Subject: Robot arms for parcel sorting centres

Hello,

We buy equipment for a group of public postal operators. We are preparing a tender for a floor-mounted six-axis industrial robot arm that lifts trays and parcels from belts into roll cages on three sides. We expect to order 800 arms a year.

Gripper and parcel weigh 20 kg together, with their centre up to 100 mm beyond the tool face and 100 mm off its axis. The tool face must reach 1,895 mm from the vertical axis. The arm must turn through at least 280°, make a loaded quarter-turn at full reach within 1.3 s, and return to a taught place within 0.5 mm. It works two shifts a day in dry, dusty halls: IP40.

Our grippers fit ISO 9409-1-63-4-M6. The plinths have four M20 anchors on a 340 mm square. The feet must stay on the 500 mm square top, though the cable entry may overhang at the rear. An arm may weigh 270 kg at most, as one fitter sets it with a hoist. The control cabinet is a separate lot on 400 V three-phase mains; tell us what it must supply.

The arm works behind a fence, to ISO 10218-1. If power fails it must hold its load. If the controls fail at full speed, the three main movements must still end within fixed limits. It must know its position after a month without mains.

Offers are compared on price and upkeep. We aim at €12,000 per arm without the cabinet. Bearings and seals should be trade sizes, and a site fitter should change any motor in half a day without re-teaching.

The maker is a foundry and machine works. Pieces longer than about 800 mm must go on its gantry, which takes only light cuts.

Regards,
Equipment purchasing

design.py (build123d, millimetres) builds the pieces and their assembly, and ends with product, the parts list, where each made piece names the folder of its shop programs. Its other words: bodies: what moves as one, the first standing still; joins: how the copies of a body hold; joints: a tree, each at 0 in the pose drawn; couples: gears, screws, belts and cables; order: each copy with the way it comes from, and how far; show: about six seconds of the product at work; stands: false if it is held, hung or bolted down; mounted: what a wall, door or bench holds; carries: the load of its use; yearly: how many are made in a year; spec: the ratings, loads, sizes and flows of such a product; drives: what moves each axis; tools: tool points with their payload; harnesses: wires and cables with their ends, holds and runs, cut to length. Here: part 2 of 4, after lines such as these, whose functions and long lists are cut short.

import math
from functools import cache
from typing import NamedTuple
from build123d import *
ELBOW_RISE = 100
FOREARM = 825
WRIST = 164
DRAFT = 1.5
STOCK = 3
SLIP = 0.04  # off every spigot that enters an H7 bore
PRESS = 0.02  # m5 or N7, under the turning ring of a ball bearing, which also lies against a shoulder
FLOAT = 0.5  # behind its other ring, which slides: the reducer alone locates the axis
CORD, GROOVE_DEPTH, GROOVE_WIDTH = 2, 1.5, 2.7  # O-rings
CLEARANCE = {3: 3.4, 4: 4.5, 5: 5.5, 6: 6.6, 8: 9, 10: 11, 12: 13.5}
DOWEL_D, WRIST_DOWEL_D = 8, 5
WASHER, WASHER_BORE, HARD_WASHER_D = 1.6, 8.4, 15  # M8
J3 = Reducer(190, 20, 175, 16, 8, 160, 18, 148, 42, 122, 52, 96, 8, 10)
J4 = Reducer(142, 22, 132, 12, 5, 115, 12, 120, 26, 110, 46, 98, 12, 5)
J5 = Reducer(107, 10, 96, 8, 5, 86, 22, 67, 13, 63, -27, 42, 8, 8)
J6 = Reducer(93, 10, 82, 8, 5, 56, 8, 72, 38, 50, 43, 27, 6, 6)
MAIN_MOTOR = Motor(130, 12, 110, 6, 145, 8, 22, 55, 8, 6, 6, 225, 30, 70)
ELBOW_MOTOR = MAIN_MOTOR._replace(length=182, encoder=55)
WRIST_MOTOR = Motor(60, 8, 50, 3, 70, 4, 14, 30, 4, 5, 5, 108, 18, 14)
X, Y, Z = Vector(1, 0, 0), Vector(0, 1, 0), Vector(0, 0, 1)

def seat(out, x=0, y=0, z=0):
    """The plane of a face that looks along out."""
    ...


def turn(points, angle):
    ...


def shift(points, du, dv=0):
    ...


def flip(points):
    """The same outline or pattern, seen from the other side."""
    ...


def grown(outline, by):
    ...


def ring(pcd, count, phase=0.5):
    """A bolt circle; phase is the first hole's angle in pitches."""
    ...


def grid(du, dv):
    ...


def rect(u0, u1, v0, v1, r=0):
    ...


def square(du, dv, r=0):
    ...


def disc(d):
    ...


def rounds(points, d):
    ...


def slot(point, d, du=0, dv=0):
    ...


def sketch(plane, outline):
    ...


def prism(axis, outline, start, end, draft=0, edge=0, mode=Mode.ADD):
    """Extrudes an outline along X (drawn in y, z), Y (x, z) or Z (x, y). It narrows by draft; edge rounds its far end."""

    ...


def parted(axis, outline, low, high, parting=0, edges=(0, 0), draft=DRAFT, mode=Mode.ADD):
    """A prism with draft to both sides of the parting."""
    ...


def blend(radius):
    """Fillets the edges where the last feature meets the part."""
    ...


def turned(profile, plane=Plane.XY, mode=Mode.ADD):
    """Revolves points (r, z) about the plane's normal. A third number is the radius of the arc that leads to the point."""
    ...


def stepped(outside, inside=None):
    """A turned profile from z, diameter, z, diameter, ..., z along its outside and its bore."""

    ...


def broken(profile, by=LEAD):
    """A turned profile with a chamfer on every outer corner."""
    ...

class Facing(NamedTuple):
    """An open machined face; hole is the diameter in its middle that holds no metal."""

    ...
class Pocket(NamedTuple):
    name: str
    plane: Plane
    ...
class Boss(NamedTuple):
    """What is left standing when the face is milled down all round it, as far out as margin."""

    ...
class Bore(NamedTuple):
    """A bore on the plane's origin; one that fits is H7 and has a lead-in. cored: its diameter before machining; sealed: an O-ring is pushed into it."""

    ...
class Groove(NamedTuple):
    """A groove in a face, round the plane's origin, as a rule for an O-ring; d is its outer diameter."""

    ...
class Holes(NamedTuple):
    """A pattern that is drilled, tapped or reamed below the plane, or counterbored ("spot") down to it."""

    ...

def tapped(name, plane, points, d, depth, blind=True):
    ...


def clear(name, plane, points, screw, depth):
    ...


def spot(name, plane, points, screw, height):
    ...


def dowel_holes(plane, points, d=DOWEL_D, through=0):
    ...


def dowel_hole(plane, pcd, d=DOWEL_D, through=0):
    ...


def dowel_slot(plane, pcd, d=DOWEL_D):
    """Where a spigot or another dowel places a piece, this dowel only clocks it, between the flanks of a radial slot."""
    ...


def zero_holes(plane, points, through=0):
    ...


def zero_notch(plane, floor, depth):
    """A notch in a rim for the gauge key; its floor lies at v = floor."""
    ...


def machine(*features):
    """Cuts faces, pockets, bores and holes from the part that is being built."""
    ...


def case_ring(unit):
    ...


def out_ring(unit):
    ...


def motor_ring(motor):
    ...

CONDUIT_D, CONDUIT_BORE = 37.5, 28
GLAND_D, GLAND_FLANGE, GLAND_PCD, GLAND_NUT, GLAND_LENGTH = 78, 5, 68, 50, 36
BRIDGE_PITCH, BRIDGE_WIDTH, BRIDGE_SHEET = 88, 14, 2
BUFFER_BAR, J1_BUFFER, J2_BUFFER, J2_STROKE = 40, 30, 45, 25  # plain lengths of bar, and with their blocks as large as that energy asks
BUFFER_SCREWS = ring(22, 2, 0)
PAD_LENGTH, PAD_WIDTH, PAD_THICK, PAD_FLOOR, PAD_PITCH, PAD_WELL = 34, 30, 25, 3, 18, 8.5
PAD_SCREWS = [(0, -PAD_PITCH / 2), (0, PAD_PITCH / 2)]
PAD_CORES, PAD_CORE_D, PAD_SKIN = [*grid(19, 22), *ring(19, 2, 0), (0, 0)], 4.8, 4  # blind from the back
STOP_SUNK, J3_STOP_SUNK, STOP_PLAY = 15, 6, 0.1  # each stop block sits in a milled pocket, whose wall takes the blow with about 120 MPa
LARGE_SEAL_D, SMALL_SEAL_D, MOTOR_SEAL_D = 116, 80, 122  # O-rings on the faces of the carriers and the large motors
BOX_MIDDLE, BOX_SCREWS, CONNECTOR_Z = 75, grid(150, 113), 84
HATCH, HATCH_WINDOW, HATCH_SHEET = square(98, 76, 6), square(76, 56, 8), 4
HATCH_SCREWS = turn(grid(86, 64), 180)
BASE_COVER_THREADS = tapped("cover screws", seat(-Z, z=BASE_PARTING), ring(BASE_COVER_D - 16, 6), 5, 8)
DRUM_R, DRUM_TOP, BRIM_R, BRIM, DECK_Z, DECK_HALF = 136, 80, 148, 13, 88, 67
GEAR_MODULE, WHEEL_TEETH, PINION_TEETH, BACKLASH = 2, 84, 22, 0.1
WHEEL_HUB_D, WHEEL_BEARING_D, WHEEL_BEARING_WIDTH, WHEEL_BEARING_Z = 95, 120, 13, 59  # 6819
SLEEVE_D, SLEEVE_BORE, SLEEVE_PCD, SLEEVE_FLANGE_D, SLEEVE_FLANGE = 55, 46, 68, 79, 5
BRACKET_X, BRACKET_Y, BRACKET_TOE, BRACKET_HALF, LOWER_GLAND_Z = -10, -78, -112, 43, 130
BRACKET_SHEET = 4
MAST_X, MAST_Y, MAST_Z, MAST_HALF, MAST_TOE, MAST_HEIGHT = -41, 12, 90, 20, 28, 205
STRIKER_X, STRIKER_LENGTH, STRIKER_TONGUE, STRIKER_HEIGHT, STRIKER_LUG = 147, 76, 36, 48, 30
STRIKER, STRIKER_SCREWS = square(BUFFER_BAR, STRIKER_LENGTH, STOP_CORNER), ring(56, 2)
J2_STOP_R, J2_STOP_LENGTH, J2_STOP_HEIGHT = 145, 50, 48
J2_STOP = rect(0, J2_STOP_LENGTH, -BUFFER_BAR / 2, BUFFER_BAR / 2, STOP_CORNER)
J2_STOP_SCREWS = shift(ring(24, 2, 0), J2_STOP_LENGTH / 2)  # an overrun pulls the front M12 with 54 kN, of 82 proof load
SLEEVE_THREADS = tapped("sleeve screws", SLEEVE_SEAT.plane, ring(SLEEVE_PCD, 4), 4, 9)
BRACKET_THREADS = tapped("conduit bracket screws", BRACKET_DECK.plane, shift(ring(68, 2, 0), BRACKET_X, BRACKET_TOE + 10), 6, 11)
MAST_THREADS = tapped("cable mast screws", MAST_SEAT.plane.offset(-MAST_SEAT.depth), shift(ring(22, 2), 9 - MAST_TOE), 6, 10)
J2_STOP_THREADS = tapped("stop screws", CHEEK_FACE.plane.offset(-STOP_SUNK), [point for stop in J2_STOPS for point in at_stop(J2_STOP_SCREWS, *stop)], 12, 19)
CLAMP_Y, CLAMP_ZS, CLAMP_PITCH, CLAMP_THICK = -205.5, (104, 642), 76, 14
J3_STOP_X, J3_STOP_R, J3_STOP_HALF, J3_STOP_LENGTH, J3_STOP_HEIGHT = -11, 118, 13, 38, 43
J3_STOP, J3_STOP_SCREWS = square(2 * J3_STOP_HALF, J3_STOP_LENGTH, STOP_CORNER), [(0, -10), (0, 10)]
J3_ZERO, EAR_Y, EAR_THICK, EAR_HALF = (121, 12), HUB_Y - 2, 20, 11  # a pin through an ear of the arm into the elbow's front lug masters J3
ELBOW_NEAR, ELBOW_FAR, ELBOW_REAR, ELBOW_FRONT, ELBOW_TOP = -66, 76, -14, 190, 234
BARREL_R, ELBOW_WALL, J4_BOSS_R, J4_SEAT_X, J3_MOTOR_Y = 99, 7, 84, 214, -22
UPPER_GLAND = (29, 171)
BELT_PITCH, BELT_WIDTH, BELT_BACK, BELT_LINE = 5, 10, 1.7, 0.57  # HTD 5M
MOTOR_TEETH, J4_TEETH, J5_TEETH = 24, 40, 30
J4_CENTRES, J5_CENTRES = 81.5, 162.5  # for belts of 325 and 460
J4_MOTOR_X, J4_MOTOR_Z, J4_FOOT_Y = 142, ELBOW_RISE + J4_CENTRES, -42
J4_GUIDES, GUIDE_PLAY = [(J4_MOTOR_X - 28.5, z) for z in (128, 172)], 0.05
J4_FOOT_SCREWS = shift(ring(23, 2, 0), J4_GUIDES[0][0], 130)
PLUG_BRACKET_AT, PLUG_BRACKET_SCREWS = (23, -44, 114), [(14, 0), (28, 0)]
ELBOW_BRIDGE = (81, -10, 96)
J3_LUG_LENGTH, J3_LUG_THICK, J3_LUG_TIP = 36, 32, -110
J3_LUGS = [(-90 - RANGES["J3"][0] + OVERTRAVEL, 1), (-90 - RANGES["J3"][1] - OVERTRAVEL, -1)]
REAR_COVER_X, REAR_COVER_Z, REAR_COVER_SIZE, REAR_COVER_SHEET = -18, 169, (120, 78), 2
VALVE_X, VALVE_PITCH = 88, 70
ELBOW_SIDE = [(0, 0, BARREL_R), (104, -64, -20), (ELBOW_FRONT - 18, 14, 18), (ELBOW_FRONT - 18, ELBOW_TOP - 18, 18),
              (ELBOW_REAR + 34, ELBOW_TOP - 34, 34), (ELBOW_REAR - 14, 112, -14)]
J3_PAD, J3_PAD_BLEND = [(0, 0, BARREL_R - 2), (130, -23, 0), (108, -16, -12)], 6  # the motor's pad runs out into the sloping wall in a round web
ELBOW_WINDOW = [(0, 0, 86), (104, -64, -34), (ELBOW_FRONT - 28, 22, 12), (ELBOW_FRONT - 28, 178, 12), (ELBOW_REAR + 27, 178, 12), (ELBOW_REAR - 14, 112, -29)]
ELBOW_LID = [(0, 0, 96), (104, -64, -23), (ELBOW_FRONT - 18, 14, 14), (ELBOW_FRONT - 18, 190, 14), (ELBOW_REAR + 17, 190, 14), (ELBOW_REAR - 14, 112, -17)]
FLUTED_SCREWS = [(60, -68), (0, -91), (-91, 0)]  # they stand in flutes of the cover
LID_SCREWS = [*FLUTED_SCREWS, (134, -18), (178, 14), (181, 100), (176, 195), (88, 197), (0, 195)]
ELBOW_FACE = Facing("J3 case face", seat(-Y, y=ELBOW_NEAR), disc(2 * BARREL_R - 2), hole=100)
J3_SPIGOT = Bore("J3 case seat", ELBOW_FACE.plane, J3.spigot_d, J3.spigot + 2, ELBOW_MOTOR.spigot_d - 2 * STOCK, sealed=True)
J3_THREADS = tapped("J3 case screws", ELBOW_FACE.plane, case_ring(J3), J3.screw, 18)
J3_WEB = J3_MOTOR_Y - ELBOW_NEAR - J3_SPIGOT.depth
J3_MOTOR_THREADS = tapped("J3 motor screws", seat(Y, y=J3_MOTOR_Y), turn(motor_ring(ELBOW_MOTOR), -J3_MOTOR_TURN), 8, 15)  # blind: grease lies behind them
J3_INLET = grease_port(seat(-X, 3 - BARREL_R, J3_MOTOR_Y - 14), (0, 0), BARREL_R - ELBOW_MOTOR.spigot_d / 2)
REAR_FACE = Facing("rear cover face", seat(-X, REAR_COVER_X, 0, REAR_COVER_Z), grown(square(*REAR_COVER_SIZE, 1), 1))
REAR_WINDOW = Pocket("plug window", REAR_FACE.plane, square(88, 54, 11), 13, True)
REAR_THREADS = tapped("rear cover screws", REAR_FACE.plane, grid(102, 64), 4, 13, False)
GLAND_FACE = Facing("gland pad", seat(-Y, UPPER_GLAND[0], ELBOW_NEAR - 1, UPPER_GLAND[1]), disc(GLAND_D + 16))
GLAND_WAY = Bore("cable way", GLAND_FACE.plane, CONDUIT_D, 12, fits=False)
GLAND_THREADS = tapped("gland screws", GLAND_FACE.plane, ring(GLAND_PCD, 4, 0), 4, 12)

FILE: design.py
LID_FACE = Facing("cover face", seat(Y, y=ELBOW_FAR), flip(rect(-BARREL_R, J4_SEAT_X + 4, -BARREL_R, 208)), J4_BOSS_R - ELBOW_FAR)
J3_MOTOR_FACE = Bore("J3 motor pad", seat(Y, y=J3_MOTOR_Y + 2), 169, 2, J3_SPIGOT.cored, False)
J3_MOTOR_SEAT = Bore("J3 motor seat", J3_MOTOR_THREADS.plane, ELBOW_MOTOR.spigot_d, J3_WEB + 1, J3_SPIGOT.cored)
J3_MOTOR_SEAL = Groove("O-ring groove", J3_MOTOR_SEAT.plane, MOTOR_SEAL_D)
LID_THREADS = tapped("cover screws", LID_FACE.plane, flip(LID_SCREWS), 4, 9)
J4_FOOT_SPOTS = Holes("motor bracket seats", seat(Y, y=J4_FOOT_Y), flip(J4_FOOT_SCREWS + J4_GUIDES), "spot", 28, 2)
J4_FOOT_THREADS = tapped("motor bracket screws", J4_FOOT_SPOTS.plane, flip(J4_FOOT_SCREWS), 8, 13)
J4_FOOT_DOWELS = dowel_holes(J4_FOOT_SPOTS.plane, flip(J4_GUIDES), WRIST_DOWEL_D)
PLUG_BRACKET_SPOTS = Holes("plug bracket seats", seat(Y, *PLUG_BRACKET_AT), PLUG_BRACKET_SCREWS, "spot", J4_FOOT_SPOTS.d, 2)
PLUG_BRACKET_THREADS = tapped("plug bracket screws", PLUG_BRACKET_SPOTS.plane, PLUG_BRACKET_SCREWS, 5, 10)
ELBOW_BRIDGE_SPOTS = Holes("cable bridge seats", seat(Y, *ELBOW_BRIDGE), ring(BRIDGE_PITCH, 2), "spot", 18, 2)
ELBOW_BRIDGE_THREADS = tapped("cable bridge screws", ELBOW_BRIDGE_SPOTS.plane, ELBOW_BRIDGE_SPOTS.points, 5, 10)
J4_FACE = Facing("J4 face", seat(X, J4_SEAT_X, 0, ELBOW_RISE), disc(2 * J4_BOSS_R + 2), 4, 100)
J4_SPIGOT = Bore("J4 case seat", J4_FACE.plane, J4.spigot_d, J4.spigot + 2, J4.spigot_d - 2 * STOCK)
J4_THREADS = tapped("J4 case screws", J4_FACE.plane, case_ring(J4), J4.screw, 15)
J4_ZERO_R = 75
ELBOW_ZERO = zero_notch(J4_FACE.plane, J4_ZERO_R, 6)
LUG_ZERO = zero_holes(seat(-Y, y=J3_LUG_TIP), [J3_ZERO])
SIGHT_SPOT = spot("sight hole seat", seat(X, ELBOW_FRONT - 2), [(31, 194)], 6, 3)
SIGHT_THREAD = tapped("sight hole for the J4 belt", SIGHT_SPOT.plane, SIGHT_SPOT.points, 6, 7, False)
HOSE_SPOT = spot("hose clip seat", seat(-Y, y=-77), [(183, 73)], 6, 6)
HOSE_THREAD = tapped("hose clip screw", HOSE_SPOT.plane, HOSE_SPOT.points, 6, 10)
TOP_PAD = Facing("valve pads", seat(Z, VALVE_X, 0, ELBOW_TOP + 3), square(VALVE_PITCH + 50, 68), 4)
TOP_THREADS = tapped("valve screws", TOP_PAD.plane, grid(VALVE_PITCH, 40), 6, 10)


def elbow_lug(angle, side, root=0):
    """Its flank lies flat on the buffer at the end of the travel; root lengthens it into the barrel."""
    flank = J3_STOP_X + side * (J3_STOP_HALF + PAD_THICK)
    return turn(rect(J3_STOP_R - J3_LUG_LENGTH / 2 - root, J3_STOP_R + J3_LUG_LENGTH / 2, *sorted((flank, flank + side * J3_LUG_THICK)), 4), angle)


def elbow_shell(inset):
    """The housing's outside, or with an inset its inside."""
    with BuildPart() as shell:
        parted(Y, grown(ELBOW_SIDE, -inset), ELBOW_NEAR + 2 + inset, ELBOW_FAR - 2 - 1.6 * inset, edges=(12 - inset, 12 - inset))
        prism(X, [(-60, -120, 20), (70, -120, 20), (ELBOW_FAR - 34, ELBOW_TOP - 34, 35 - inset), (ELBOW_NEAR + 34, ELBOW_TOP - 34, 35 - inset)], -120, 220, mode=Mode.INTERSECT)
    return shell.part


@cache
def elbow_blank():
    with BuildPart() as blank:
        add(elbow_shell(0))
        turned([(0, -100), (56, -100), (J4_BOSS_R - 3, -48), (J4_BOSS_R, -36, -28), (J4_BOSS_R, 6), (0, 6)], J4_FACE.plane)
        blend(5)
        prism(Y, disc(2 * BARREL_R - 2), -2, ELBOW_NEAR - STOCK, DRAFT)
        prism(Y, grown(ELBOW_LID, 1.5), 30, ELBOW_FAR + STOCK, DRAFT)
        parted(Y, rect(-200, J4_SEAT_X + J4_FACE.stock, -200, 300, 5), -120, ELBOW_FAR + STOCK, draft=1.1, mode=Mode.INTERSECT)
        prism(Y, [(*UPPER_GLAND, GLAND_D / 2 + 7)], 0, ELBOW_NEAR - 1 - STOCK, DRAFT)
        for side in (-1, 1):
            parted(Y, shift(square(46, 14, 3), VALVE_X + side * VALVE_PITCH / 2, ELBOW_TOP), -32, 32)
        wide, high = REAR_COVER_SIZE
        parted(Y, shift(rect(-STOCK, 22, -high / 2, high / 2, 2), REAR_COVER_X, REAR_COVER_Z), -wide / 2, wide / 2, draft=1.1)
        parted(Y, [(ELBOW_FRONT - 4, 180, 4), (J4_SEAT_X - 10, 180, 4), (ELBOW_FRONT + 2, 218, 4), (ELBOW_FRONT - 4, 218, 4)], -14, 14, edges=(2, 2))
        for lug, root, back in zip(J3_LUGS, (6, 52), (-60, 0)):
            prism(Y, elbow_lug(*lug), ELBOW_NEAR + 4, J3_LUG_TIP, 1.1, 2)
            prism(Y, grown(elbow_lug(*lug, root), 4), back, ELBOW_NEAR + 1, DRAFT)
        prism(Y, disc(J3.spigot_d - 2 * STOCK - 2), ELBOW_NEAR + J3_SPIGOT.depth - STOCK, ELBOW_NEAR - STOCK - 1, -2, mode=Mode.SUBTRACT)
    return blank.part


@cache
def elbow_room():
    with BuildPart() as room:
        add(elbow_shell(ELBOW_WALL))
        pad = J3_MOTOR_Y + J3_MOTOR_FACE.depth
        prism(Y, J3_PAD, pad + J3_PAD_BLEND + 1, ELBOW_NEAR, -2, mode=Mode.SUBTRACT)
        prism(Y, grown(ELBOW_SIDE, -ELBOW_WALL), 0, pad, DRAFT, J3_PAD_BLEND)
        for points in (J4_FOOT_SCREWS, J4_GUIDES[1:]):
            prism(Y, [(*point, 10) for point in points], J4_FOOT_Y + J4_FOOT_SPOTS.depth, ELBOW_NEAR, -3, mode=Mode.SUBTRACT)
        x, y, z = PLUG_BRACKET_AT
        prism(Y, [(x + u, z, 7) for u, _ in PLUG_BRACKET_SCREWS], y + PLUG_BRACKET_SPOTS.depth, ELBOW_NEAR, -3, mode=Mode.SUBTRACT)
        for place in ELBOW_BRIDGE_SPOTS.places(ELBOW_BRIDGE_SPOTS.depth):
            prism(Y, [(place.position.X, place.position.Z, 7)], place.position.Y, ELBOW_NEAR, -2, mode=Mode.SUBTRACT)
        # Metal behind the front stop lug and under the valve screws
        prism(Y, grown(elbow_lug(*J3_LUGS[0], 14), 10), ELBOW_NEAR + 16, ELBOW_NEAR, -3, mode=Mode.SUBTRACT)
        for place in TOP_THREADS.places(-17):
            prism(Z, [(place.position.X, place.position.Y, 7)], place.position.Z, ELBOW_TOP, -3, mode=Mode.SUBTRACT)
        prism(Y, ELBOW_WINDOW, 40, ELBOW_FAR + 10)
        prism(Y, disc(J3_SPIGOT.cored), ELBOW_NEAR - 10, 0)
        prism(X, [(0, ELBOW_RISE, J4_SPIGOT.cored / 2)], 160, J4_SEAT_X + 10)
    return room.part


def make_elbow_housing():
    with BuildPart() as housing:
        add(elbow_blank())
        add(elbow_room(), mode=Mode.SUBTRACT)
        machine(LID_FACE, J3_MOTOR_FACE, J3_MOTOR_SEAT, J3_MOTOR_SEAL, LID_THREADS, ELBOW_BRIDGE_SPOTS, ELBOW_BRIDGE_THREADS)
        machine(J4_FOOT_SPOTS, J4_FOOT_THREADS, J4_FOOT_DOWELS, PLUG_BRACKET_SPOTS, PLUG_BRACKET_THREADS)
        machine(ELBOW_FACE, J3_SPIGOT, J3_THREADS, LUG_ZERO, J3_MOTOR_THREADS, GLAND_FACE, GLAND_WAY, GLAND_THREADS, HOSE_SPOT, HOSE_THREAD)
        machine(J4_FACE, J4_SPIGOT, J4_THREADS, ELBOW_ZERO, SIGHT_SPOT, SIGHT_THREAD, TOP_PAD, TOP_THREADS)
        machine(REAR_FACE, REAR_WINDOW, REAR_THREADS, *J3_INLET)
    return housing.part


# The cover over the J3 motor: origin on J3, in its joint face
LID_FLANGE, LID_HEIGHT, LID_WALL = 5, 94, 4
LID_HUMP = [(0, 0, 95), (107, 35, 24), (96, 100, 30), (26, 100, 30), (-24, 114, -18)]
LID_SOLE = Facing("joint face", seat(-Y), grown(ELBOW_LID, 1), 2)
LID_HOLES = clear("screws", seat(-Y), LID_SCREWS, 4, LID_FLANGE)


def hump(inset):
    """The cover's outside, or with an inset its inside."""
    with BuildPart() as body:
        prism(Y, grown(LID_HUMP, -inset), -LID_SOLE.stock, LID_HEIGHT - inset, 2, 14 - inset)
        for u, v in FLUTED_SCREWS:
            prism(Y, [(u, v, 6 + inset), (1.2 * u, 1.2 * v, 12 + inset)], -LID_SOLE.stock, LID_HEIGHT, -2, mode=Mode.SUBTRACT)
    return body.part


def elbow_cover_blank():
    with BuildPart() as blank:
        add(hump(0))
        prism(Y, ELBOW_LID, -LID_SOLE.stock, LID_FLANGE, 2)
    return blank.part


def make_elbow_cover():
    with BuildPart() as cover:
        add(elbow_cover_blank())
        add(hump(LID_WALL), mode=Mode.SUBTRACT)
        machine(LID_SOLE, LID_HOLES)
    return cover.part


# ---------------------------------------------------------------- Forearm: origin at the wrist centre
RING_D, RING_FACE, RING_SPIGOT_D, RING_PCD = 158, 60, 80, 136
ROOT_X, ROOT_FLANGE, ROOT_CONE = J4_SEAT_X + RING_FACE - FOREARM, 14, 44
ROOT_R, THROAT_R, THROAT_X, FOREARM_WALL = 55, 44, -280, 7
FORK_NEAR, FORK_FAR, FORK_GAP, FORK_THROAT = -70, 97, 55, -100
FORK_R, TAIL_R, FORK_RIM = 75, 64, 11
NEAR_FLOOR, FAR_FLOOR = -63, 77
FORK = [(0, 0, FORK_R), (-J5_CENTRES, 0, TAIL_R)]
COVER_SCREWS = [*turn(ring(2 * FORK_R - FORK_RIM, 4, 0)[:3], -90), *shift(turn(ring(2 * TAIL_R - FORK_RIM, 4, 0)[:3], 90), -J5_CENTRES)]
J5_PLATE_SCREWS, J5_PLATE_SHEET = [(-8, -40), (46, -34), (46, 34), (-8, 40)], 6
STUB_D, STUB_BORE, STUB_PILOT_D, STUB_PCD, STUB_FLANGE_D, STUB_FLANGE = 50, 42, 66, 78, 88, 4
BEARING_D, BEARING_WIDTH = 65, 7  # 6810
FOREARM_BRIDGE_X = -160
J5_ZERO = turn([(FORK_R - FORK_RIM / 2, 0)], 30)  # a pin through the rim, under the cover, masters J5

ROOT_FACE = Facing("flange", seat(-X, ROOT_X), disc(RING_D + 2), 4, 70)
ROOT_SEAT = Bore("spigot seat", ROOT_FACE.plane, RING_SPIGOT_D, 6, RING_SPIGOT_D - 2 * STOCK)
ROOT_HOLES = Holes("flange screws", ROOT_FACE.plane, ring(RING_PCD, 6), "drill", 10, ROOT_CONE + 2)  # ISO 273 coarse: the cutter of their seats passes through
ROOT_SPOTS = Holes("flange screw seats", seat(X, ROOT_X + ROOT_FLANGE), ROOT_HOLES.points, "spot", HARD_WASHER_D + 0.5, ROOT_CONE - ROOT_FLANGE)
ROOT_DOWEL = dowel_hole(ROOT_FACE.plane, RING_PCD)
FORK_FACES = [Facing("cover face", seat(way * Y, y=y), grown(FORK, 3), 4) for way, y in ((-1, FORK_NEAR), (1, FORK_FAR))]
FORK_TRAYS = [Pocket("tray", face.plane, grown(FORK, -FORK_RIM), depth) for face, depth in zip(FORK_FACES, (NEAR_FLOOR - FORK_NEAR, FORK_FAR - FAR_FLOOR))]
FORK_THREADS = [tapped("cover screws", face.plane, COVER_SCREWS, 4, 10) for face in FORK_FACES]
J5_SEAT = Bore("J5 case seat", seat(Y, y=FAR_FLOOR), J5.spigot_d, FAR_FLOOR - FORK_GAP + 2)
J5_THREADS = tapped("J5 case screws", J5_SEAT.plane, case_ring(J5), J5.screw, 12)
J5_WINDOW = Pocket("motor window", seat(Y, -J5_CENTRES, FAR_FLOOR), rect(-33, 40, -32, 32, 7), 13, True)
J5_PLATE_THREADS = tapped("motor plate screws", J5_WINDOW.plane, J5_PLATE_SCREWS, 5, 12, False)
STUB_SEAT = Bore("stub axle seat", seat(-Y, y=NEAR_FLOOR), STUB_PILOT_D, -NEAR_FLOOR - FORK_GAP + 2)
STUB_THREADS = tapped("stub axle screws", STUB_SEAT.plane, ring(STUB_PCD, 4), 4, 9, False)
FOREARM_BRIDGE_THREADS = tapped("cable bridge screws", seat(-Y, FOREARM_BRIDGE_X, NEAR_FLOOR), ring(BRIDGE_PITCH, 2), 5, 9, False)
FORK_ZERO = Holes("mastering hole", FORK_FACES[0].plane, J5_ZERO, "ream", WRIST_DOWEL_D, -FORK_NEAR - FORK_GAP + 2)
LOOP_CLIP_THREAD = tapped("cable clip screw", STUB_SEAT.plane, [(-32, 43)], 4, 9, False)


def flare(inset):
    """From the round throat to the fork."""
    rows = [(THROAT_X - 20, -42, 42, 42, 41), (THROAT_X + 20, -45, 52, 46, 42), (THROAT_X + 55, -53, 72, 51, 38), (-J5_CENTRES - 10, -58, 84, 58, 26)]
    with BuildPart() as body:
        loft([sketch(seat(X, x), grown(rect(near, far, -high, high, r), -inset)) for x, near, far, high, r in rows])
    return body.part


@cache
def forearm_blank():
    with BuildPart() as blank:
        prism(Y, grown(FORK, 1), FORK_NEAR - 5, FORK_FAR + 5)
        parted(Z, rect(-260, 100, FORK_NEAR - 4, FORK_FAR + 4, 5), -80, 80, mode=Mode.INTERSECT)
        for end in (-80, 80):
            prism(Z, rect(FORK_THROAT, 100, 1 - FORK_GAP, FORK_GAP - 1, 8), 0, end, -1.2, mode=Mode.SUBTRACT)
        add(flare(0))
        blend(4)
        turned([(0, -6), (RING_D / 2, -6), (RING_D / 2, 14), (RING_D / 2 - 3, 22, -12), (ROOT_R + 5, ROOT_CONE), (ROOT_R, 58, 26),
                (THROAT_R, THROAT_X + 10 - ROOT_X), (THROAT_R - 6, THROAT_X + 50 - ROOT_X), (0, THROAT_X + 50 - ROOT_X)], seat(X, ROOT_X))
        parted(Z, rect(ROOT_X - ROOT_FACE.stock, 200, -200, 200, 5), -100, 100, draft=1.1, mode=Mode.INTERSECT)
    return blank.part


@cache
def forearm_room():
    with BuildPart() as room:
        mouth = ROOT_SEAT.cored / 2
        turned([(0, -10), (mouth, -10), (mouth, 14), (ROOT_R - FOREARM_WALL, 32), (ROOT_R - FOREARM_WALL, 58), (THROAT_R - FOREARM_WALL, THROAT_X + 10 - ROOT_X),
                (THROAT_R - FOREARM_WALL - 6, THROAT_X + 50 - ROOT_X), (0, THROAT_X + 50 - ROOT_X)], seat(X, ROOT_X))
        add(flare(FOREARM_WALL))
        prism(Y, square(1200, 200), FAR_FLOOR - 12, FORK_FAR, mode=Mode.SUBTRACT)
        prism(Y, [(-J5_CENTRES, 0, TAIL_R - FOREARM_WALL), (FORK_THROAT - 19, -50, 10), (FORK_THROAT - 19, 50, 10)], NEAR_FLOOR + 9, FAR_FLOOR - 12)
        prism(Y, rect(-J5_CENTRES - 48, FORK_THROAT - 11, -36, 36, 26), FORK_NEAR - 10, -20)
    return room.part


def make_forearm():
    with BuildPart() as forearm:
        add(forearm_blank())
        add(forearm_room(), mode=Mode.SUBTRACT)
        machine(*FORK_FACES, *FORK_TRAYS, *FORK_THREADS, J5_SEAT, J5_THREADS, J5_WINDOW, J5_PLATE_THREADS, STUB_SEAT, STUB_THREADS, FOREARM_BRIDGE_THREADS, LOOP_CLIP_THREAD, FORK_ZERO)
        machine(ROOT_FACE, ROOT_SEAT, ROOT_HOLES, ROOT_SPOTS, ROOT_DOWEL)
    return forearm.part


# The covers of the fork: origin on J5, in the joint face
COVER_HEIGHT, COVER_WALL, COVER_DRAFT, COVER_EDGE, COVER_SEAT = 22, 2.5, 8, 7, 3
GATE_WIDTH, GATE_DEPTH, GATE_FLAT = 7, 1.8, FORK_R + 0.1  # the gate is trimmed on a flat at the free edge of a screw seat, clear of the gasket
GASKET, GASKET_BED = 1, 0.8  # free and squeezed


def cover_body(inset):
    """The outside of a wrist cover, or with an inset its inside."""
    with BuildPart() as body:
        prism(Z, grown(FORK, -inset), 0, COVER_HEIGHT - inset, COVER_DRAFT, COVER_EDGE - inset)
        for u, v in COVER_SCREWS:
            centre = 0 if u > -J5_CENTRES / 2 else -J5_CENTRES
            notch = [(u, v, 4.5 + inset), (centre + 1.2 * (u - centre), 1.2 * v, 5 + inset)]
            prism(Z, notch, -1 if inset else COVER_SEAT, COVER_HEIGHT + 1, -2, mode=Mode.SUBTRACT)
            if not inset:
                prism(Z, [(u, v, CLEARANCE[4] / 2)], 0, COVER_SEAT, mode=Mode.SUBTRACT)
        if not inset:
            prism(Z, rect(-GATE_WIDTH / 2 - 1, GATE_WIDTH / 2 + 1, GATE_FLAT - 2.5, GATE_FLAT, 1), 0, COVER_SEAT, 1)
    return body.part


@cache
def make_wrist_cover():
    with BuildPart() as cover:
        add(cover_body(0))
        add(cover_body(COVER_WALL), mode=Mode.SUBTRACT)
    return cover.part


def make_wrist_gasket():
    with BuildPart() as gasket:
        cut_sheet(FORK, GASKET, [FORK_TRAYS[0].outline, *rounds(COVER_SCREWS, CLEARANCE[4])])
    return gasket.part


# ---------------------------------------------------------------- Wrist body: origin at the wrist centre
BODY_R, BODY_HALF, BODY_FRONT, WRIST_PLATE = 57, 52, 89, 12
BODY_NEAR, BODY_FAR, BODY_ROOM = -39, 33, 40  # the motor's room
WRIST_PLATE_SCREWS = [*grid(88, 94), *grid(46, 98)]
WRIST_PLATE_DOWELS = grid(24, 96)[::2]
OUTPUT_DOWEL_PCD = {J4: J4.out_pcd, J5: 51, J6: 38}

BODY_SIDES = [Facing("side", seat(way * Y, y=way * BODY_HALF), rect(-BODY_R - 1, BODY_FRONT + 6, -BODY_R - 1, BODY_R + 1), 2) for way in (-1, 1)]
BODY_FACE = Facing("front", seat(X, BODY_FRONT), square(2 * BODY_HALF + 6, 2 * BODY_R + 2), 5)
BODY_THREADS = tapped("wrist plate screws", BODY_FACE.plane, WRIST_PLATE_SCREWS, 5, 12)
BODY_SEAT = Bore("J5 output seat", BODY_SIDES[1].plane, J5.out_d, BODY_HALF - FAR_FLOOR - J5.out)
BODY_HOLES = clear("J5 output screws", seat(Y, y=FAR_FLOOR + J5.out), out_ring(J5), J5.out_screw, 8)
BODY_WELL = Bore("well for the screw heads", seat(-Y, y=BODY_FAR), 58, FAR_FLOOR + J5.out - BODY_HOLES.depth - BODY_FAR, fits=False)
BODY_WAY = Bore("cable way", BODY_SIDES[0].plane, 59, BODY_HALF + BODY_NEAR + 1, 54, False)
J5_SLEEVE_SEAT = Bore("sleeve seat", BODY_SIDES[0].plane.offset(-BEARING_WIDTH), 62, 4.5, BODY_WAY.d)
BEARING_SEAT = Bore("bearing seat", BODY_SIDES[0].plane, BEARING_D - PRESS, BEARING_WIDTH, BODY_WAY.d)
BODY_DOWEL = dowel_hole(BODY_HOLES.plane, OUTPUT_DOWEL_PCD[J5], WRIST_DOWEL_D, BODY_HOLES.depth)
BODY_FACE_DOWELS = dowel_holes(BODY_FACE.plane, WRIST_PLATE_DOWELS, WRIST_DOWEL_D)
BODY_ZERO = Holes("mastering hole", BODY_SIDES[0].plane, J5_ZERO, "ream", WRIST_DOWEL_D, 6, True)


@cache
def wrist_body_blank():
    with BuildPart() as blank:
        corner = BODY_FRONT + BODY_FACE.stock - 7
        parted(Y, [(0, 0, BODY_R), (corner, 7 - BODY_R, 7), (corner, BODY_R - 7, 7)], -BODY_HALF - 2, BODY_HALF + 2, edges=(5, 5))
    return blank.part


@cache
def wrist_body_room():
    with BuildPart() as room:
        prism(Y, [(0, 0, BODY_R - 9), (BODY_FRONT - 20, -BODY_ROOM, 0), (BODY_FRONT + 10, -BODY_ROOM, 0), (BODY_FRONT + 10, BODY_ROOM, 0), (BODY_FRONT - 20, BODY_ROOM, 0)], BODY_NEAR, BODY_FAR)
        fillet([e for e in room.edges() if abs(e.tangent_at(0).Y) < 0.5 and e.center().X < BODY_FRONT], 6)
        prism(Y, disc(BODY_WAY.cored), -BODY_HALF - 10, 0)
    return room.part


def make_wrist_body():
    with BuildPart() as body:
        add(wrist_body_blank())
        add(wrist_body_room(), mode=Mode.SUBTRACT)
        machine(*BODY_SIDES, BODY_WAY, BEARING_SEAT, J5_SLEEVE_SEAT, BODY_ZERO, BODY_WELL, BODY_SEAT, BODY_HOLES, BODY_DOWEL)
        machine(BODY_FACE, BODY_THREADS, BODY_FACE_DOWELS)
    return body.part


# ---------------------------------------------------------------- Stops and clamps
# The striker is a tee: its long foot lies in the turret, so that an overrun pulls an M10 with 35 kN, of 56 proof load
STRIKER_BOSS = Boss("tongue", seat(Z, z=STRIKER_HEIGHT), square(BUFFER_BAR, STRIKER_TONGUE, 1), STRIKER_HEIGHT - 3, (STRIKER_LENGTH - STRIKER_TONGUE) / 2 + 1)
STRIKER_SPOTS = spot("screw seats", seat(Z, z=-4), STRIKER_SCREWS, 10, 7)
STRIKER_HOLES = clear("screws", STRIKER_SPOTS.plane, STRIKER_SCREWS, 10, STOP_SUNK + STRIKER_SPOTS.plane.origin.Z)
STRIKER_PADS = [tapped("buffer screws", Plane((0, way * STRIKER_TONGUE / 2, 27), x_dir=Z, z_dir=way * Y), BUFFER_SCREWS, 4, 8.5) for way in (-1, 1)]
STRIKER_GAUGE = tapped("gauge screws", seat(X, BUFFER_BAR / 2, 0, 32), ring(16, 2, 0), 5, 7.5)
J2_STOP_SPOTS = Holes("screw seats", seat(Z, z=J2_STOP_HEIGHT - 9), J2_STOP_SCREWS, "spot", 20, 9)
J2_STOP_HOLES = clear("screws", J2_STOP_SPOTS.plane, J2_STOP_SCREWS, J2_STOP_THREADS.d, J2_STOP_HEIGHT - J2_STOP_SPOTS.depth + STOP_SUNK)
J2_STOP_PAD = tapped("buffer screws", seat(-X, z=25), BUFFER_SCREWS, 4, 8.5)
BUFFER_HOLES = clear("screws", seat(-Z), BUFFER_SCREWS, 4, PAD_FLOOR)
J3_STOP_SPOTS = spot("screw seats", seat(Z, z=J3_STOP_HEIGHT - 8), J3_STOP_SCREWS, 8, 8)
J3_STOP_HOLES = clear("screws", J3_STOP_SPOTS.plane, J3_STOP_SCREWS, 8, J3_STOP_HEIGHT - J3_STOP_SPOTS.depth + J3_STOP_SUNK)
J3_STOP_PADS = [tapped("pad screws", seat(way * X, way * J3_STOP_HALF, 0, PAD_LENGTH / 2 + 6), PAD_SCREWS, 4, 8.5) for way in (-1, 1)]
# A conduit clamp is a saddle that presses the conduit onto a rib of the arm
CLAMP_SQUEEZE, CLAMP_R, CLAMP_EAR, CLAMP_HALF = 0.8, 22.5, 14, 46
CLAMP_RISE = (CONDUIT_D - CLAMP_SQUEEZE) / 2
CLAMP_SIDE = [(CLAMP_HALF - 2, 2, 2), (CLAMP_HALF - 2, CLAMP_EAR - 2, 2), (CLAMP_R + 7.5, CLAMP_EAR + 7, -7)]

CLAMP = [*CLAMP_SIDE, (0, CLAMP_RISE, CLAMP_R), *flip(turn(CLAMP_SIDE, 180))]
CLAMP_GAP = Pocket("conduit way", seat(Z, z=CLAMP_THICK / 2), [(0, -2, CLAMP_RISE), (0, CLAMP_RISE, CLAMP_RISE)], CLAMP_THICK, True)
CLAMP_THREADS = tapped("screws", seat(-Y), ring(CLAMP_PITCH, 2, 0), 8, CLAMP_EAR, False)


def make_striker():
    with BuildPart() as block:
        prism(Z, STRIKER, -STOP_SUNK, STRIKER_HEIGHT)
        machine(STRIKER_BOSS, STRIKER_HOLES, STRIKER_SPOTS, *STRIKER_PADS, STRIKER_GAUGE)
    return block.part


def make_shoulder_stop():
    with BuildPart() as block:
        prism(Z, J2_STOP, -STOP_SUNK, J2_STOP_HEIGHT)
        machine(J2_STOP_SPOTS, J2_STOP_HOLES, J2_STOP_PAD)
    return block.part


def make_elbow_stop():
    with BuildPart() as block:
        prism(Z, J3_STOP, -J3_STOP_SUNK, J3_STOP_HEIGHT)
        machine(J3_STOP_SPOTS, J3_STOP_HOLES, *J3_STOP_PADS)
    return block.part


def buffer_wells(length):
    return Holes("screw wells", seat(Z, z=PAD_FLOOR), BUFFER_SCREWS, "spot", PAD_WELL, length - PAD_FLOOR)


def bar_buffer(length):
    with BuildPart() as buffer:
        prism(Z, square(BUFFER_BAR, BUFFER_BAR), 0, length)
        machine(buffer_wells(length), BUFFER_HOLES)
    return buffer.part


def make_turret_buffer():
    return bar_buffer(J1_BUFFER)


def make_shoulder_buffer():
    return bar_buffer(J2_BUFFER)


def pad_body():
    with BuildPart() as pad:
        prism(Z, square(PAD_WIDTH, PAD_LENGTH, 4), 0, PAD_THICK, 1.5, 1.5)
        for point in PAD_SCREWS:
            prism(Z, [(*point, PAD_WELL / 2)], PAD_FLOOR, PAD_THICK, -1, mode=Mode.SUBTRACT)
            prism(Z, [(*point, CLEARANCE[4] / 2)], 0, PAD_FLOOR, -1, mode=Mode.SUBTRACT)
    return pad.part


def pad_cores():
    with BuildPart() as cores:
        for point in PAD_CORES:
            prism(Z, [(*point, PAD_CORE_D / 2)], 0, PAD_THICK - PAD_SKIN, 1)
    return cores.part


@cache
def make_buffer_pad():
    with BuildPart() as pad:
        add(pad_body())
        add(pad_cores(), mode=Mode.SUBTRACT)
    return pad.part


def make_conduit_clamp():
    with BuildPart() as clamp:
        prism(Z, CLAMP, -CLAMP_THICK / 2, CLAMP_THICK / 2)
        machine(CLAMP_GAP, CLAMP_THREADS)
    return clamp.part


# ---------------------------------------------------------------- Gears and pulleys. z = 0 is the flange of the motor or reducer that carries them
WHEEL_Z, WHEEL_PILOT_D, WHEEL_BORE, WHEEL_PCD = 38, 84, 58, 71
WHEEL_FACE, WHEEL_END = (-4, 16), WHEEL_BEARING_Z + WHEEL_BEARING_WIDTH - WHEEL_Z
WHEEL = broken(stepped([WHEEL_FACE[0], GEAR_MODULE * (WHEEL_TEETH + 2), WHEEL_FACE[1], WHEEL_HUB_D + 7, WHEEL_BEARING_Z - WHEEL_Z, WHEEL_HUB_D + PRESS, WHEEL_END],
                       [WHEEL_FACE[0], WHEEL_PILOT_D, 0, WHEEL_BORE, 8, 82, WHEEL_END]))
WHEEL_HOLES = clear("hub screws", seat(Z, z=8), ring(WHEEL_PCD, 6), 6, 8)
PINION_END, PULLEY_END = MAIN_MOTOR.shaft + 0.5, WRIST_MOTOR.shaft + 0.5  # proud of the shaft, so that the end screw clamps
PINION_FACE = 23.5
PINION = broken(stepped([MAIN_MOTOR.shoulder, 36, PINION_END - PINION_FACE, GEAR_MODULE * (PINION_TEETH + 2), PINION_END], [MAIN_MOTOR.shoulder, MAIN_MOTOR.shaft_d, PINION_END]))
END_WASHER_D, END_WASHER = 32, 3
PULLEY_FACE, PULLEY_FLANGE_D, PULLEY_FLANGE, GROOVE_D = 11.5, 43, 2, 3
PULLEY_START = PULLEY_END - PULLEY_FACE
J5_SHOULDER = 14
J4_SHAFT_D, J4_SHAFT_BORE, J4_SHAFT_PCD = 45, 36, 40.5
J4_PULLEY_START = J4_MOTOR_X + PULLEY_START - J4_SEAT_X
J4_PULLEY_HOLES = clear("shaft screws", seat(-Z, z=J4_PULLEY_START), ring(J4_SHAFT_PCD, 6), 3, 9)
J4_SHAFT_END = J4_PULLEY_START + J4_PULLEY_HOLES.depth


def pulley_d(teeth):
    return round(teeth * BELT_PITCH / math.pi - 2 * BELT_LINE, 2)


MOTOR_PULLEY = broken(stepped([WRIST_MOTOR.shoulder, 26, PULLEY_START - PULLEY_FLANGE, PULLEY_FLANGE_D, PULLEY_START, pulley_d(MOTOR_TEETH), PULLEY_END], [WRIST_MOTOR.shoulder, WRIST_MOTOR.shaft_d, PULLEY_END]))
J5_PULLEY = broken(stepped([J5_SHOULDER, 53, PULLEY_START, pulley_d(J5_TEETH), PULLEY_END], [J5_SHOULDER, WRIST_MOTOR.shaft_d, PULLEY_END]))
J4_PULLEY = broken(stepped([J4_PULLEY_START, pulley_d(J4_TEETH), J4_PULLEY_START + PULLEY_FACE, 68, J4_SHAFT_END + 12], [J4_PULLEY_START, J4_SHAFT_BORE - 1, J4_SHAFT_END, J4_SHAFT_D, J4_SHAFT_END + 12]))


def gear_outline(teeth):
    """Involute teeth at 20 degrees; the first stands on +x."""
    pitch_r = GEAR_MODULE * teeth / 2
    base_r, tip_r, root_r = pitch_r * math.cos(math.radians(20)), pitch_r + GEAR_MODULE + 0.2, pitch_r - 1.25 * GEAR_MODULE

    def involute(r):
        angle = math.acos(min(base_r / r, 1))
        return math.tan(angle) - angle

    def flank(r):
        return turn([(r, 0)], -math.degrees((math.pi * GEAR_MODULE / 2 - BACKLASH) / 2 / pitch_r + involute(pitch_r) - involute(r)))[0]

    foot_r = max(base_r, root_r + 0.5)
    rising = [flank(r) for r in (root_r, foot_r, (foot_r + tip_r) / 2, tip_r)]
    with BuildSketch() as wheel:
        with BuildLine() as tooth:
            for a, b, c, d in (rising, flip(rising)[::-1]):
                Line(a, b)
                ThreePointArc(b, c, d)
            Line(rising[-1], flip(rising)[0])
            Line(flip(rising)[-1], turn(rising, 360 / teeth)[0])
        make_face([edge.rotate(Axis.Z, 360 * k / teeth) for k in range(teeth) for edge in tooth.edges()])
    return wheel.sketch


def keyway_depth(motor):
    """From the axis to the keyway's floor, DIN 6885."""
    return motor.shaft_d / 2 + motor.key / 2 - 0.2


def keyway(motor, length=60):
    prism(Z, rect(0, keyway_depth(motor), -motor.key / 2, motor.key / 2), 0, length, mode=Mode.SUBTRACT)


def belt_groove(teeth):
    rim = pulley_d(teeth) / 2
    return [(rim - 0.7, 0, GROOVE_D / 2), (rim + 2, -0.5, GROOVE_D / 2), (rim + 2, 0.5, GROOVE_D / 2)]


def pulley(profile, teeth, start):
    turned(profile)
    machine(*[Pocket("groove", seat(-Z, z=start), turn(belt_groove(teeth), 360 * k / teeth), PULLEY_FACE) for k in range(teeth)])


def make_centre_wheel():
    with BuildPart() as wheel:
        turned(WHEEL)
        extrude(gear_outline(WHEEL_TEETH), 40, both=True, mode=Mode.INTERSECT)
        machine(WHEEL_HOLES)
    return wheel.part


def make_pinion():
    with BuildPart() as pinion:
        turned(PINION)
        extrude(gear_outline(PINION_TEETH), 60, both=True, mode=Mode.INTERSECT)
        keyway(MAIN_MOTOR)
    return pinion.part


def make_motor_pulley():
    with BuildPart() as wheel:
        pulley(MOTOR_PULLEY, MOTOR_TEETH, PULLEY_START)
        keyway(WRIST_MOTOR)
    return wheel.part


def make_j4_pulley():
    with BuildPart() as wheel:
        pulley(J4_PULLEY, J4_TEETH, J4_PULLEY_START)
        machine(J4_PULLEY_HOLES)
    return wheel.part


def make_j5_pulley():
    with BuildPart() as wheel:
        pulley(J5_PULLEY, J5_TEETH, PULLEY_START)
        keyway(WRIST_MOTOR)
    return wheel.part


def washer(d, bore, thickness):
    with BuildPart() as part:
        turned(stepped([0, d, thickness], [0, bore, thickness]))
    return part.part


def make_end_washer():
    return washer(END_WASHER_D, CLEARANCE[MAIN_MOTOR.end_screw], END_WASHER)


def make_pulley_flange():
    return washer(PULLEY_FLANGE_D, CLEARANCE[WRIST_MOTOR.end_screw], PULLEY_FLANGE)


# ---------------------------------------------------------------- Sleeves, output ring, stub axle, wrist plate and tool flange
SLEEVE_TOP, SLEEVE_END = 21, -153
SLEEVE_NOSE_D, SLEEVE_NOSE = 51, 5.5  # 20 degree cones lead it through the lip seal (DIN 3760) and its O-ring
SLEEVE_R = (SLEEVE_D - SLIP) / 2
SLEEVE_TIP = [(SLEEVE_BORE / 2, 1), (SLEEVE_BORE / 2 + 1, 0), (SLEEVE_NOSE_D / 2, 0), (SLEEVE_R, SLEEVE_NOSE)]
SLEEVE_COLLAR = [(SLEEVE_R, 0), (SLEEVE_FLANGE_D / 2 - 1, 0), (SLEEVE_FLANGE_D / 2, 1)]
J1_SLEEVE = [*shift(SLEEVE_TIP, 0, SLEEVE_END), *shift(SLEEVE_COLLAR, 0, -SLEEVE_FLANGE), *flip(SLEEVE_COLLAR), *shift(flip(SLEEVE_TIP), 0, SLEEVE_TOP)]
GROMMET_BORE, GROMMET_DEPTH = 40, 10  # the trunk fills 29 % of it, and slides on the acetal
GROMMET = broken(stepped([-GROMMET_DEPTH, SLEEVE_BORE + 0.1, 0, 70, 4], [-GROMMET_DEPTH, GROMMET_BORE, 4]), 1)
J1_SLEEVE_HOLES = clear("screws", seat(Z), SLEEVE_THREADS.points, 4, SLEEVE_FLANGE)
RING_END, J4_SLEEVE_D = RING_FACE + 4, 33
OUTPUT_RING = broken(stepped([2, RING_D, RING_FACE, RING_SPIGOT_D - SLIP, RING_END], [2, J4.flange_d + 4, J4.out - 4, J4.out_d, J4.out, J4_SLEEVE_D, RING_END]))
RING_SPOTS = spot("output screw seats", seat(Z, z=RING_FACE - 6), out_ring(J4), J4.out_screw, 6)
RING_HOLES = clear("output screws", RING_SPOTS.plane, out_ring(J4), J4.out_screw, RING_FACE - RING_SPOTS.depth - J4.out)
RING_THREADS = tapped("forearm screws", seat(Z, z=RING_FACE), ROOT_HOLES.points, 8, RING_FACE + 4 - J4.out, False)
RING_DOWEL = dowel_hole(RING_THREADS.plane, RING_PCD)
RING_OUTPUT_DOWEL = dowel_hole(RING_THREADS.plane, OUTPUT_DOWEL_PCD[J4], WRIST_DOWEL_D, RING_FACE - J4.out)
RING_ZERO = zero_notch(seat(-Z, z=2), -J4_ZERO_R, 10)
RING_SLEEVE_THREADS = tapped("sleeve screws", seat(Z, z=RING_END), ring(44, 3), 4, 9)
J4_SLEEVE_HOLES = clear("screws", seat(Z, z=RING_END + 4), RING_SLEEVE_THREADS.points, 4, 4)
J4_SLEEVE = broken(stepped([-56, J4_SLEEVE_D - 0.2, RING_END, 54, RING_END + 4], [-56, 25, RING_END + 4]), 1)
STUB_END, STUB_SHOULDER = NEAR_FLOOR + BODY_HALF - BEARING_WIDTH, NEAR_FLOOR + BODY_HALF + FLOAT
STUB_SEAT_D = STUB_D - 0.02  # g6
STUB_AXLE = broken(stepped([STUB_END, STUB_SEAT_D, STUB_SHOULDER, STUB_D + 4, NEAR_FLOOR + FORK_GAP, STUB_PILOT_D - SLIP, 0, STUB_FLANGE_D, STUB_FLANGE],
                           [STUB_END, STUB_BORE, STUB_FLANGE]))
STUB_HOLES = clear("screws", seat(Z, z=STUB_FLANGE), STUB_THREADS.points, 4, STUB_FLANGE)
# The J5 sleeve turns with the wrist and carries the J6 leads through the stub axle; they are tied to its tongue
J5_SLEEVE_D, J5_SLEEVE_BORE, J5_SLEEVE_END, TONGUE_END, TONGUE_HALF = 40, 35, 24, 42, 6
J5_SLEEVE = broken(stepped([-J5_SLEEVE_SEAT.depth, J5_SLEEVE_SEAT.d + 3 * PRESS, -1, J5_SLEEVE_D, TONGUE_END], [-J5_SLEEVE_SEAT.depth, J5_SLEEVE_BORE, TONGUE_END]))
TONGUE_CUTS = [Facing("beside the tongue", seat(Z, z=J5_SLEEVE_END), outline, TONGUE_END - J5_SLEEVE_END)
               for outline in (rect(TONGUE_HALF, 22, -22, 22), rect(-22, -TONGUE_HALF, -22, 22), rect(-22, 22, -24, -12))]
TONGUE_HOLES = Holes("tie holes", seat(Y, 0, J5_SLEEVE_D / 2, (J5_SLEEVE_END + TONGUE_END) / 2), ring(9, 2), "drill", 4, 4)
WRIST_PLATE_OUTLINE = square(2 * BODY_HALF, 2 * BODY_R - 2, 7)
WRIST_PLATE_SEAT = Bore("J6 case seat", seat(Z), J6.spigot_d, J6.spigot + 0.5, WRIST_MOTOR.spigot_d, sealed=True)
WRIST_PLATE_BORE = Bore("J6 motor seat", seat(-Z, z=-WRIST_PLATE), WRIST_MOTOR.spigot_d, WRIST_PLATE)
J6_MOTOR_SEAL = Groove("O-ring groove", WRIST_PLATE_BORE.plane, SLEEVE_D + 2 * CORD)  # the same ring as on the J1 sleeve
J6_THREADS = tapped("J6 case screws", seat(Z), case_ring(J6), J6.screw, WRIST_PLATE, False)
J6_MOTOR_THREADS = tapped("J6 motor screws", seat(Z), motor_ring(WRIST_MOTOR), WRIST_MOTOR.screw, WRIST_PLATE, False)
WRIST_PLATE_SPOTS = spot("screw seats", seat(Z, z=-6), WRIST_PLATE_SCREWS, 5, 6)
WRIST_PLATE_HOLES = clear("screws", WRIST_PLATE_SPOTS.plane, WRIST_PLATE_SCREWS, 5, WRIST_PLATE - WRIST_PLATE_SPOTS.depth)
# One dowel places the plate; the other clocks it, in a slot that points at the first
PLATE_DOWEL = dowel_holes(seat(Z), WRIST_PLATE_DOWELS[:1], WRIST_DOWEL_D, WRIST_PLATE)
PLATE_SLOT_AT = Vector(WRIST_PLATE_DOWELS[1])
PLATE_SLOT = dowel_slot(Plane(WRIST_PLATE_BORE.plane.origin, x_dir=PLATE_SLOT_AT, z_dir=-Z), 2 * PLATE_SLOT_AT.length, WRIST_DOWEL_D)
PLATE_ZERO = zero_notch(seat(Z), BODY_R - 5, 8)
# The tool face is ISO 9409-1-63-4-M6: rim 80 h8, recess 40 H7, pin 6 H7
TOOL_D, TOOL_PCD, TOOL_RECESS_D, TOOL_RECESS = 80, 63, 40, 6
TOOL_SKIRT, TOOL_Z = 17, WRIST - BODY_FRONT - WRIST_PLATE
TOOL_FLANGE = broken(stepped([TOOL_SKIRT, 88, J6.out, TOOL_D, TOOL_Z], [TOOL_SKIRT, J6.nose_d + 3, J6.out - 3, J6.out_d, J6.out, 13, TOOL_Z - TOOL_RECESS, TOOL_RECESS_D, TOOL_Z]))
TOOL_THREADS = tapped("tool screws", seat(Z, z=TOOL_Z), ring(TOOL_PCD, 4), 6, 12)
TOOL_PIN = Holes("tool pin", TOOL_THREADS.plane, [(0, TOOL_PCD / 2)], "ream", 6, 8, True)
TOOL_SPOTS = spot("output screw seats", seat(Z, z=TOOL_Z - TOOL_RECESS - 7), out_ring(J6), J6.out_screw, 7)
TOOL_HOLES = clear("output screws", TOOL_SPOTS.plane, out_ring(J6), J6.out_screw, TOOL_SPOTS.plane.origin.Z - J6.out)
TOOL_DOWEL = dowel_hole(seat(-Z, z=J6.out), OUTPUT_DOWEL_PCD[J6], WRIST_DOWEL_D)
TOOL_ZERO = zero_notch(seat(-Z, z=TOOL_SKIRT), -TOOL_D / 2, 8)


def turned_piece(profile, *features):
    with BuildPart() as piece:
        turned(profile)
        machine(*features)
    return piece.part


def make_j1_sleeve():
    return turned_piece(J1_SLEEVE, J1_SLEEVE_HOLES)


def make_grommet():
    return turned_piece(GROMMET)


def make_j4_sleeve():
    return turned_piece(J4_SLEEVE, J4_SLEEVE_HOLES)


def make_j5_sleeve():
    return turned_piece(J5_SLEEVE, *TONGUE_CUTS, TONGUE_HOLES)


def make_output_ring():
    return turned_piece(OUTPUT_RING, RING_SPOTS, RING_HOLES, RING_THREADS, RING_DOWEL, RING_OUTPUT_DOWEL, RING_SLEEVE_THREADS, RING_ZERO)


def make_stub_axle():
    return turned_piece(STUB_AXLE, STUB_HOLES)


def make_tool_flange():
    return turned_piece(TOOL_FLANGE, TOOL_SPOTS, TOOL_HOLES, TOOL_THREADS, TOOL_PIN, TOOL_DOWEL, TOOL_ZERO)


def make_wrist_plate():
    with BuildPart() as plate:
        prism(Z, WRIST_PLATE_OUTLINE, 0, -WRIST_PLATE)
        machine(WRIST_PLATE_SEAT, WRIST_PLATE_BORE, J6_MOTOR_SEAL, J6_THREADS, J6_MOTOR_THREADS, WRIST_PLATE_SPOTS, WRIST_PLATE_HOLES, PLATE_DOWEL, PLATE_SLOT, PLATE_ZERO)
    return plate.part


# ---------------------------------------------------------------- Sheet metal; every inner bend radius is one thickness
TENSION = 2  # travel each way in the slots of a motor
CONNECTOR_SHEET, CONNECTOR_SCREWS, CONNECTOR_HOLE = 4, grid(110, 65), square(86, 74, 2)  # size 32B housing, with two 16B inserts
CONNECTOR_PLATE = square(164, 129, 6)
CONNECTOR_RISE = CONNECTOR_Z - BOX_MIDDLE
CONNECTOR_THREADS = tapped("connector screws", seat(Z, 0, CONNECTOR_RISE, CONNECTOR_SHEET), CONNECTOR_SCREWS, 5, CONNECTOR_SHEET, False)
EARTH_HOLE = Holes("earth stud", seat(-Z), [(-36, 42)], "drill", 5, CONNECTOR_SHEET)
EARTH_BAR, EARTH_BAR_WIDTH, EARTH_WAYS, EARTH_PITCH = 8, 9, 9, 6.5
EARTH_STUD, LOCK_WASHER, EARTH_LUG, EARTH_LUG_LENGTH = 12, 0.6, 0.8, 14
CELL_D, CELL_LENGTH, CELL_PITCH = 18.5, 50, 19  # ER18505
CELL_PAD, CELL_BED = 3, 2  # the foam under the cells, free and squeezed
STRAP_RISE = CELL_BED + CELL_D
STRAP_SHEET, STRAP_WIDTH, STRAP_HALF, STRAP_END, STANDOFF = 1.5, 44, 19, 35, 8
STRAP_TAB, STRAP_TAB_Y, STRAP_TAB_Z = 12, 26, 8  # the tabs that keep the cells endwise
STRAP_THREADS = tapped("strap screws", seat(Z), ring(60, 2, 0), 3, HATCH_SHEET, False)
BOARD, BOARD_THICK, BOARD_SCREWS, STANDOFF_D = (52, 44), 1.6, ring(32, 2), 4.2
BRIDGE = slot((0, 0), BRIDGE_WIDTH, 0, BRIDGE_PITCH / 2)
J5_PLATE = [(-26, -30, 6), (-12, -41, 7), (50, -41, 7), (50, 41, 7), (-12, 41, 7), (-26, 30, 6)]
MOTOR_HOLE = disc(WRIST_MOTOR.spigot_d + 0.4)
J5_MOTOR_THREADS = tapped("motor screws", seat(-Z), motor_ring(WRIST_MOTOR), WRIST_MOTOR.screw, J5_PLATE_SHEET, False)
J4_MOTOR_THREADS = J5_MOTOR_THREADS._replace(depth=BRACKET_SHEET)
J5_PLATE_OPENINGS = [MOTOR_HOLE, *[slot(point, CLEARANCE[5], TENSION) for point in J5_PLATE_SCREWS]]
CONNECTOR_OPENINGS = [shift(CONNECTOR_HOLE, 0, CONNECTOR_RISE), *rounds(BOX_SCREWS, CLEARANCE[5])]
BRIDGE_OPENINGS = [*rounds(ring(BRIDGE_PITCH, 2), CLEARANCE[5]), *[slot(point, 3, 1.5) for point in ring(12, 2)]]
HATCH_OPENINGS = rounds(HATCH_SCREWS, CLEARANCE[4])
BASE_COVER_OPENINGS = rounds(BASE_COVER_THREADS.points, CLEARANCE[5])
REAR_COVER, REAR_COVER_OPENINGS = square(*REAR_COVER_SIZE, 5), rounds(REAR_THREADS.points, CLEARANCE[4])
# An angle's upright lies on z = 0 with its hole on the origin; its foot lies drop below that hole and runs toward -z
J4_BRACKET_TOE, J4_BRACKET_SPAN, J4_BRACKET_SKIM = 49, (-31, 63), 0.5  # its sole is skimmed square to the motor's face after bending
J4_BRACKET_DROP, J4_BRACKET_FOOT = J4_BRACKET_SKIM - J4_FOOT_Y, BRACKET_SHEET - J4_BRACKET_SKIM
J4_BRACKET_SOLE = Facing("sole", seat(-Y, y=J4_FOOT_Y), grown(rect(*J4_BRACKET_SPAN, -J4_BRACKET_TOE, BRACKET_SHEET), 1), J4_BRACKET_SKIM)
J4_BRACKET_GUIDES = [Pocket("guide slot", J4_BRACKET_SOLE.plane, slot((J4_MOTOR_Z - z, x - J4_MOTOR_X), WRIST_DOWEL_D + GUIDE_PLAY, TENSION), J4_BRACKET_FOOT, True) for x, z in J4_GUIDES]
J4_BRACKET_FACE = rect(*J4_BRACKET_SPAN, -J4_BRACKET_DROP, 31, 4)
J4_BRACKET_SLOTS = [slot((J4_MOTOR_Z - z, x - J4_MOTOR_X), CLEARANCE[8], TENSION) for x, z in J4_FOOT_SCREWS]
CONDUIT_BRACKET_DROP, CONDUIT_BRACKET_TOE = LOWER_GLAND_Z - DECK_Z, BRACKET_Y - BRACKET_SHEET - BRACKET_TOE
CONDUIT_BRACKET_FACE = [(BRACKET_HALF, -CONDUIT_BRACKET_DROP, 0), (0, 0, BRACKET_HALF), (-BRACKET_HALF, -CONDUIT_BRACKET_DROP, 0)]
CONDUIT_BRACKET_HOLES = [[(x - BRACKET_X, y - BRACKET_Y + BRACKET_SHEET, CLEARANCE[6] / 2)] for x, y in BRACKET_THREADS.points]
BRACKET_CLIP = tapped("hose clip screw", seat(-Z), [(26, -22)], 5, BRACKET_SHEET, False)
MAST_TIES = (0, -105)  # the trunk is tied to the front of the mast at the first, and comes down its back to the second
MAST_FACE = rect(-MAST_HALF, MAST_HALF, -MAST_HEIGHT, 14, 6)
MAST_SLOTS = [slot((u, v), 4, 0, 3) for u in (-10, 10) for v in MAST_TIES]
MAST_HOLES = [[(y, x, CLEARANCE[6] / 2)] for x, y in MAST_THREADS.points]
# The plug bracket in the elbow: the bundle is tied to its tongue, the J3 leads to its web, and its shelf holds the two panel-mount Micro-Fit plugs
PLUG_SHEET, PLUG_WEB, PLUG_WEB_HALF, PLUG_TOE = 2, 102, 10, 35
PLUG_TONGUE, PLUG_TONGUE_HALF, PLUG_TONGUE_TOP = 24, 13, 68
SHELF_START, SHELF_TOP, SHELF_DEPTH, SHELF_PLUGS = 42, 16, 24, 14
BUNDLE_TIE, LEADS_TIE = (PLUG_TONGUE, UPPER_GLAND[1] - PLUG_BRACKET_AT[2]), (84, 0)
INLINE_PLUGS = {"motor": (4, 54), "encoder": (9, 82)}  # columns, and place along the shelf
PLUG_WEB_SLOTS = [*[slot(point, 3, 1.5) for point in shift(ring(12, 2), *BUNDLE_TIE)], *[slot(point, 3, 0, 1.5) for point in shift(ring(10, 2, 0), *LEADS_TIE)]]
SHELF_WINDOWS = [shift(square(3 * columns + 1.4, 7.4), place, -SHELF_PLUGS) for columns, place in INLINE_PLUGS.values()]
FITTING_THREAD, FITTING_LENGTH = 40, 16
GLAND_HOLE = disc(FITTING_THREAD + 0.5)


def cut_sheet(outline, thickness, windows):
    prism(Z, outline, 0, thickness)
    for window in windows:
        prism(Z, window, 0, thickness, mode=Mode.SUBTRACT)
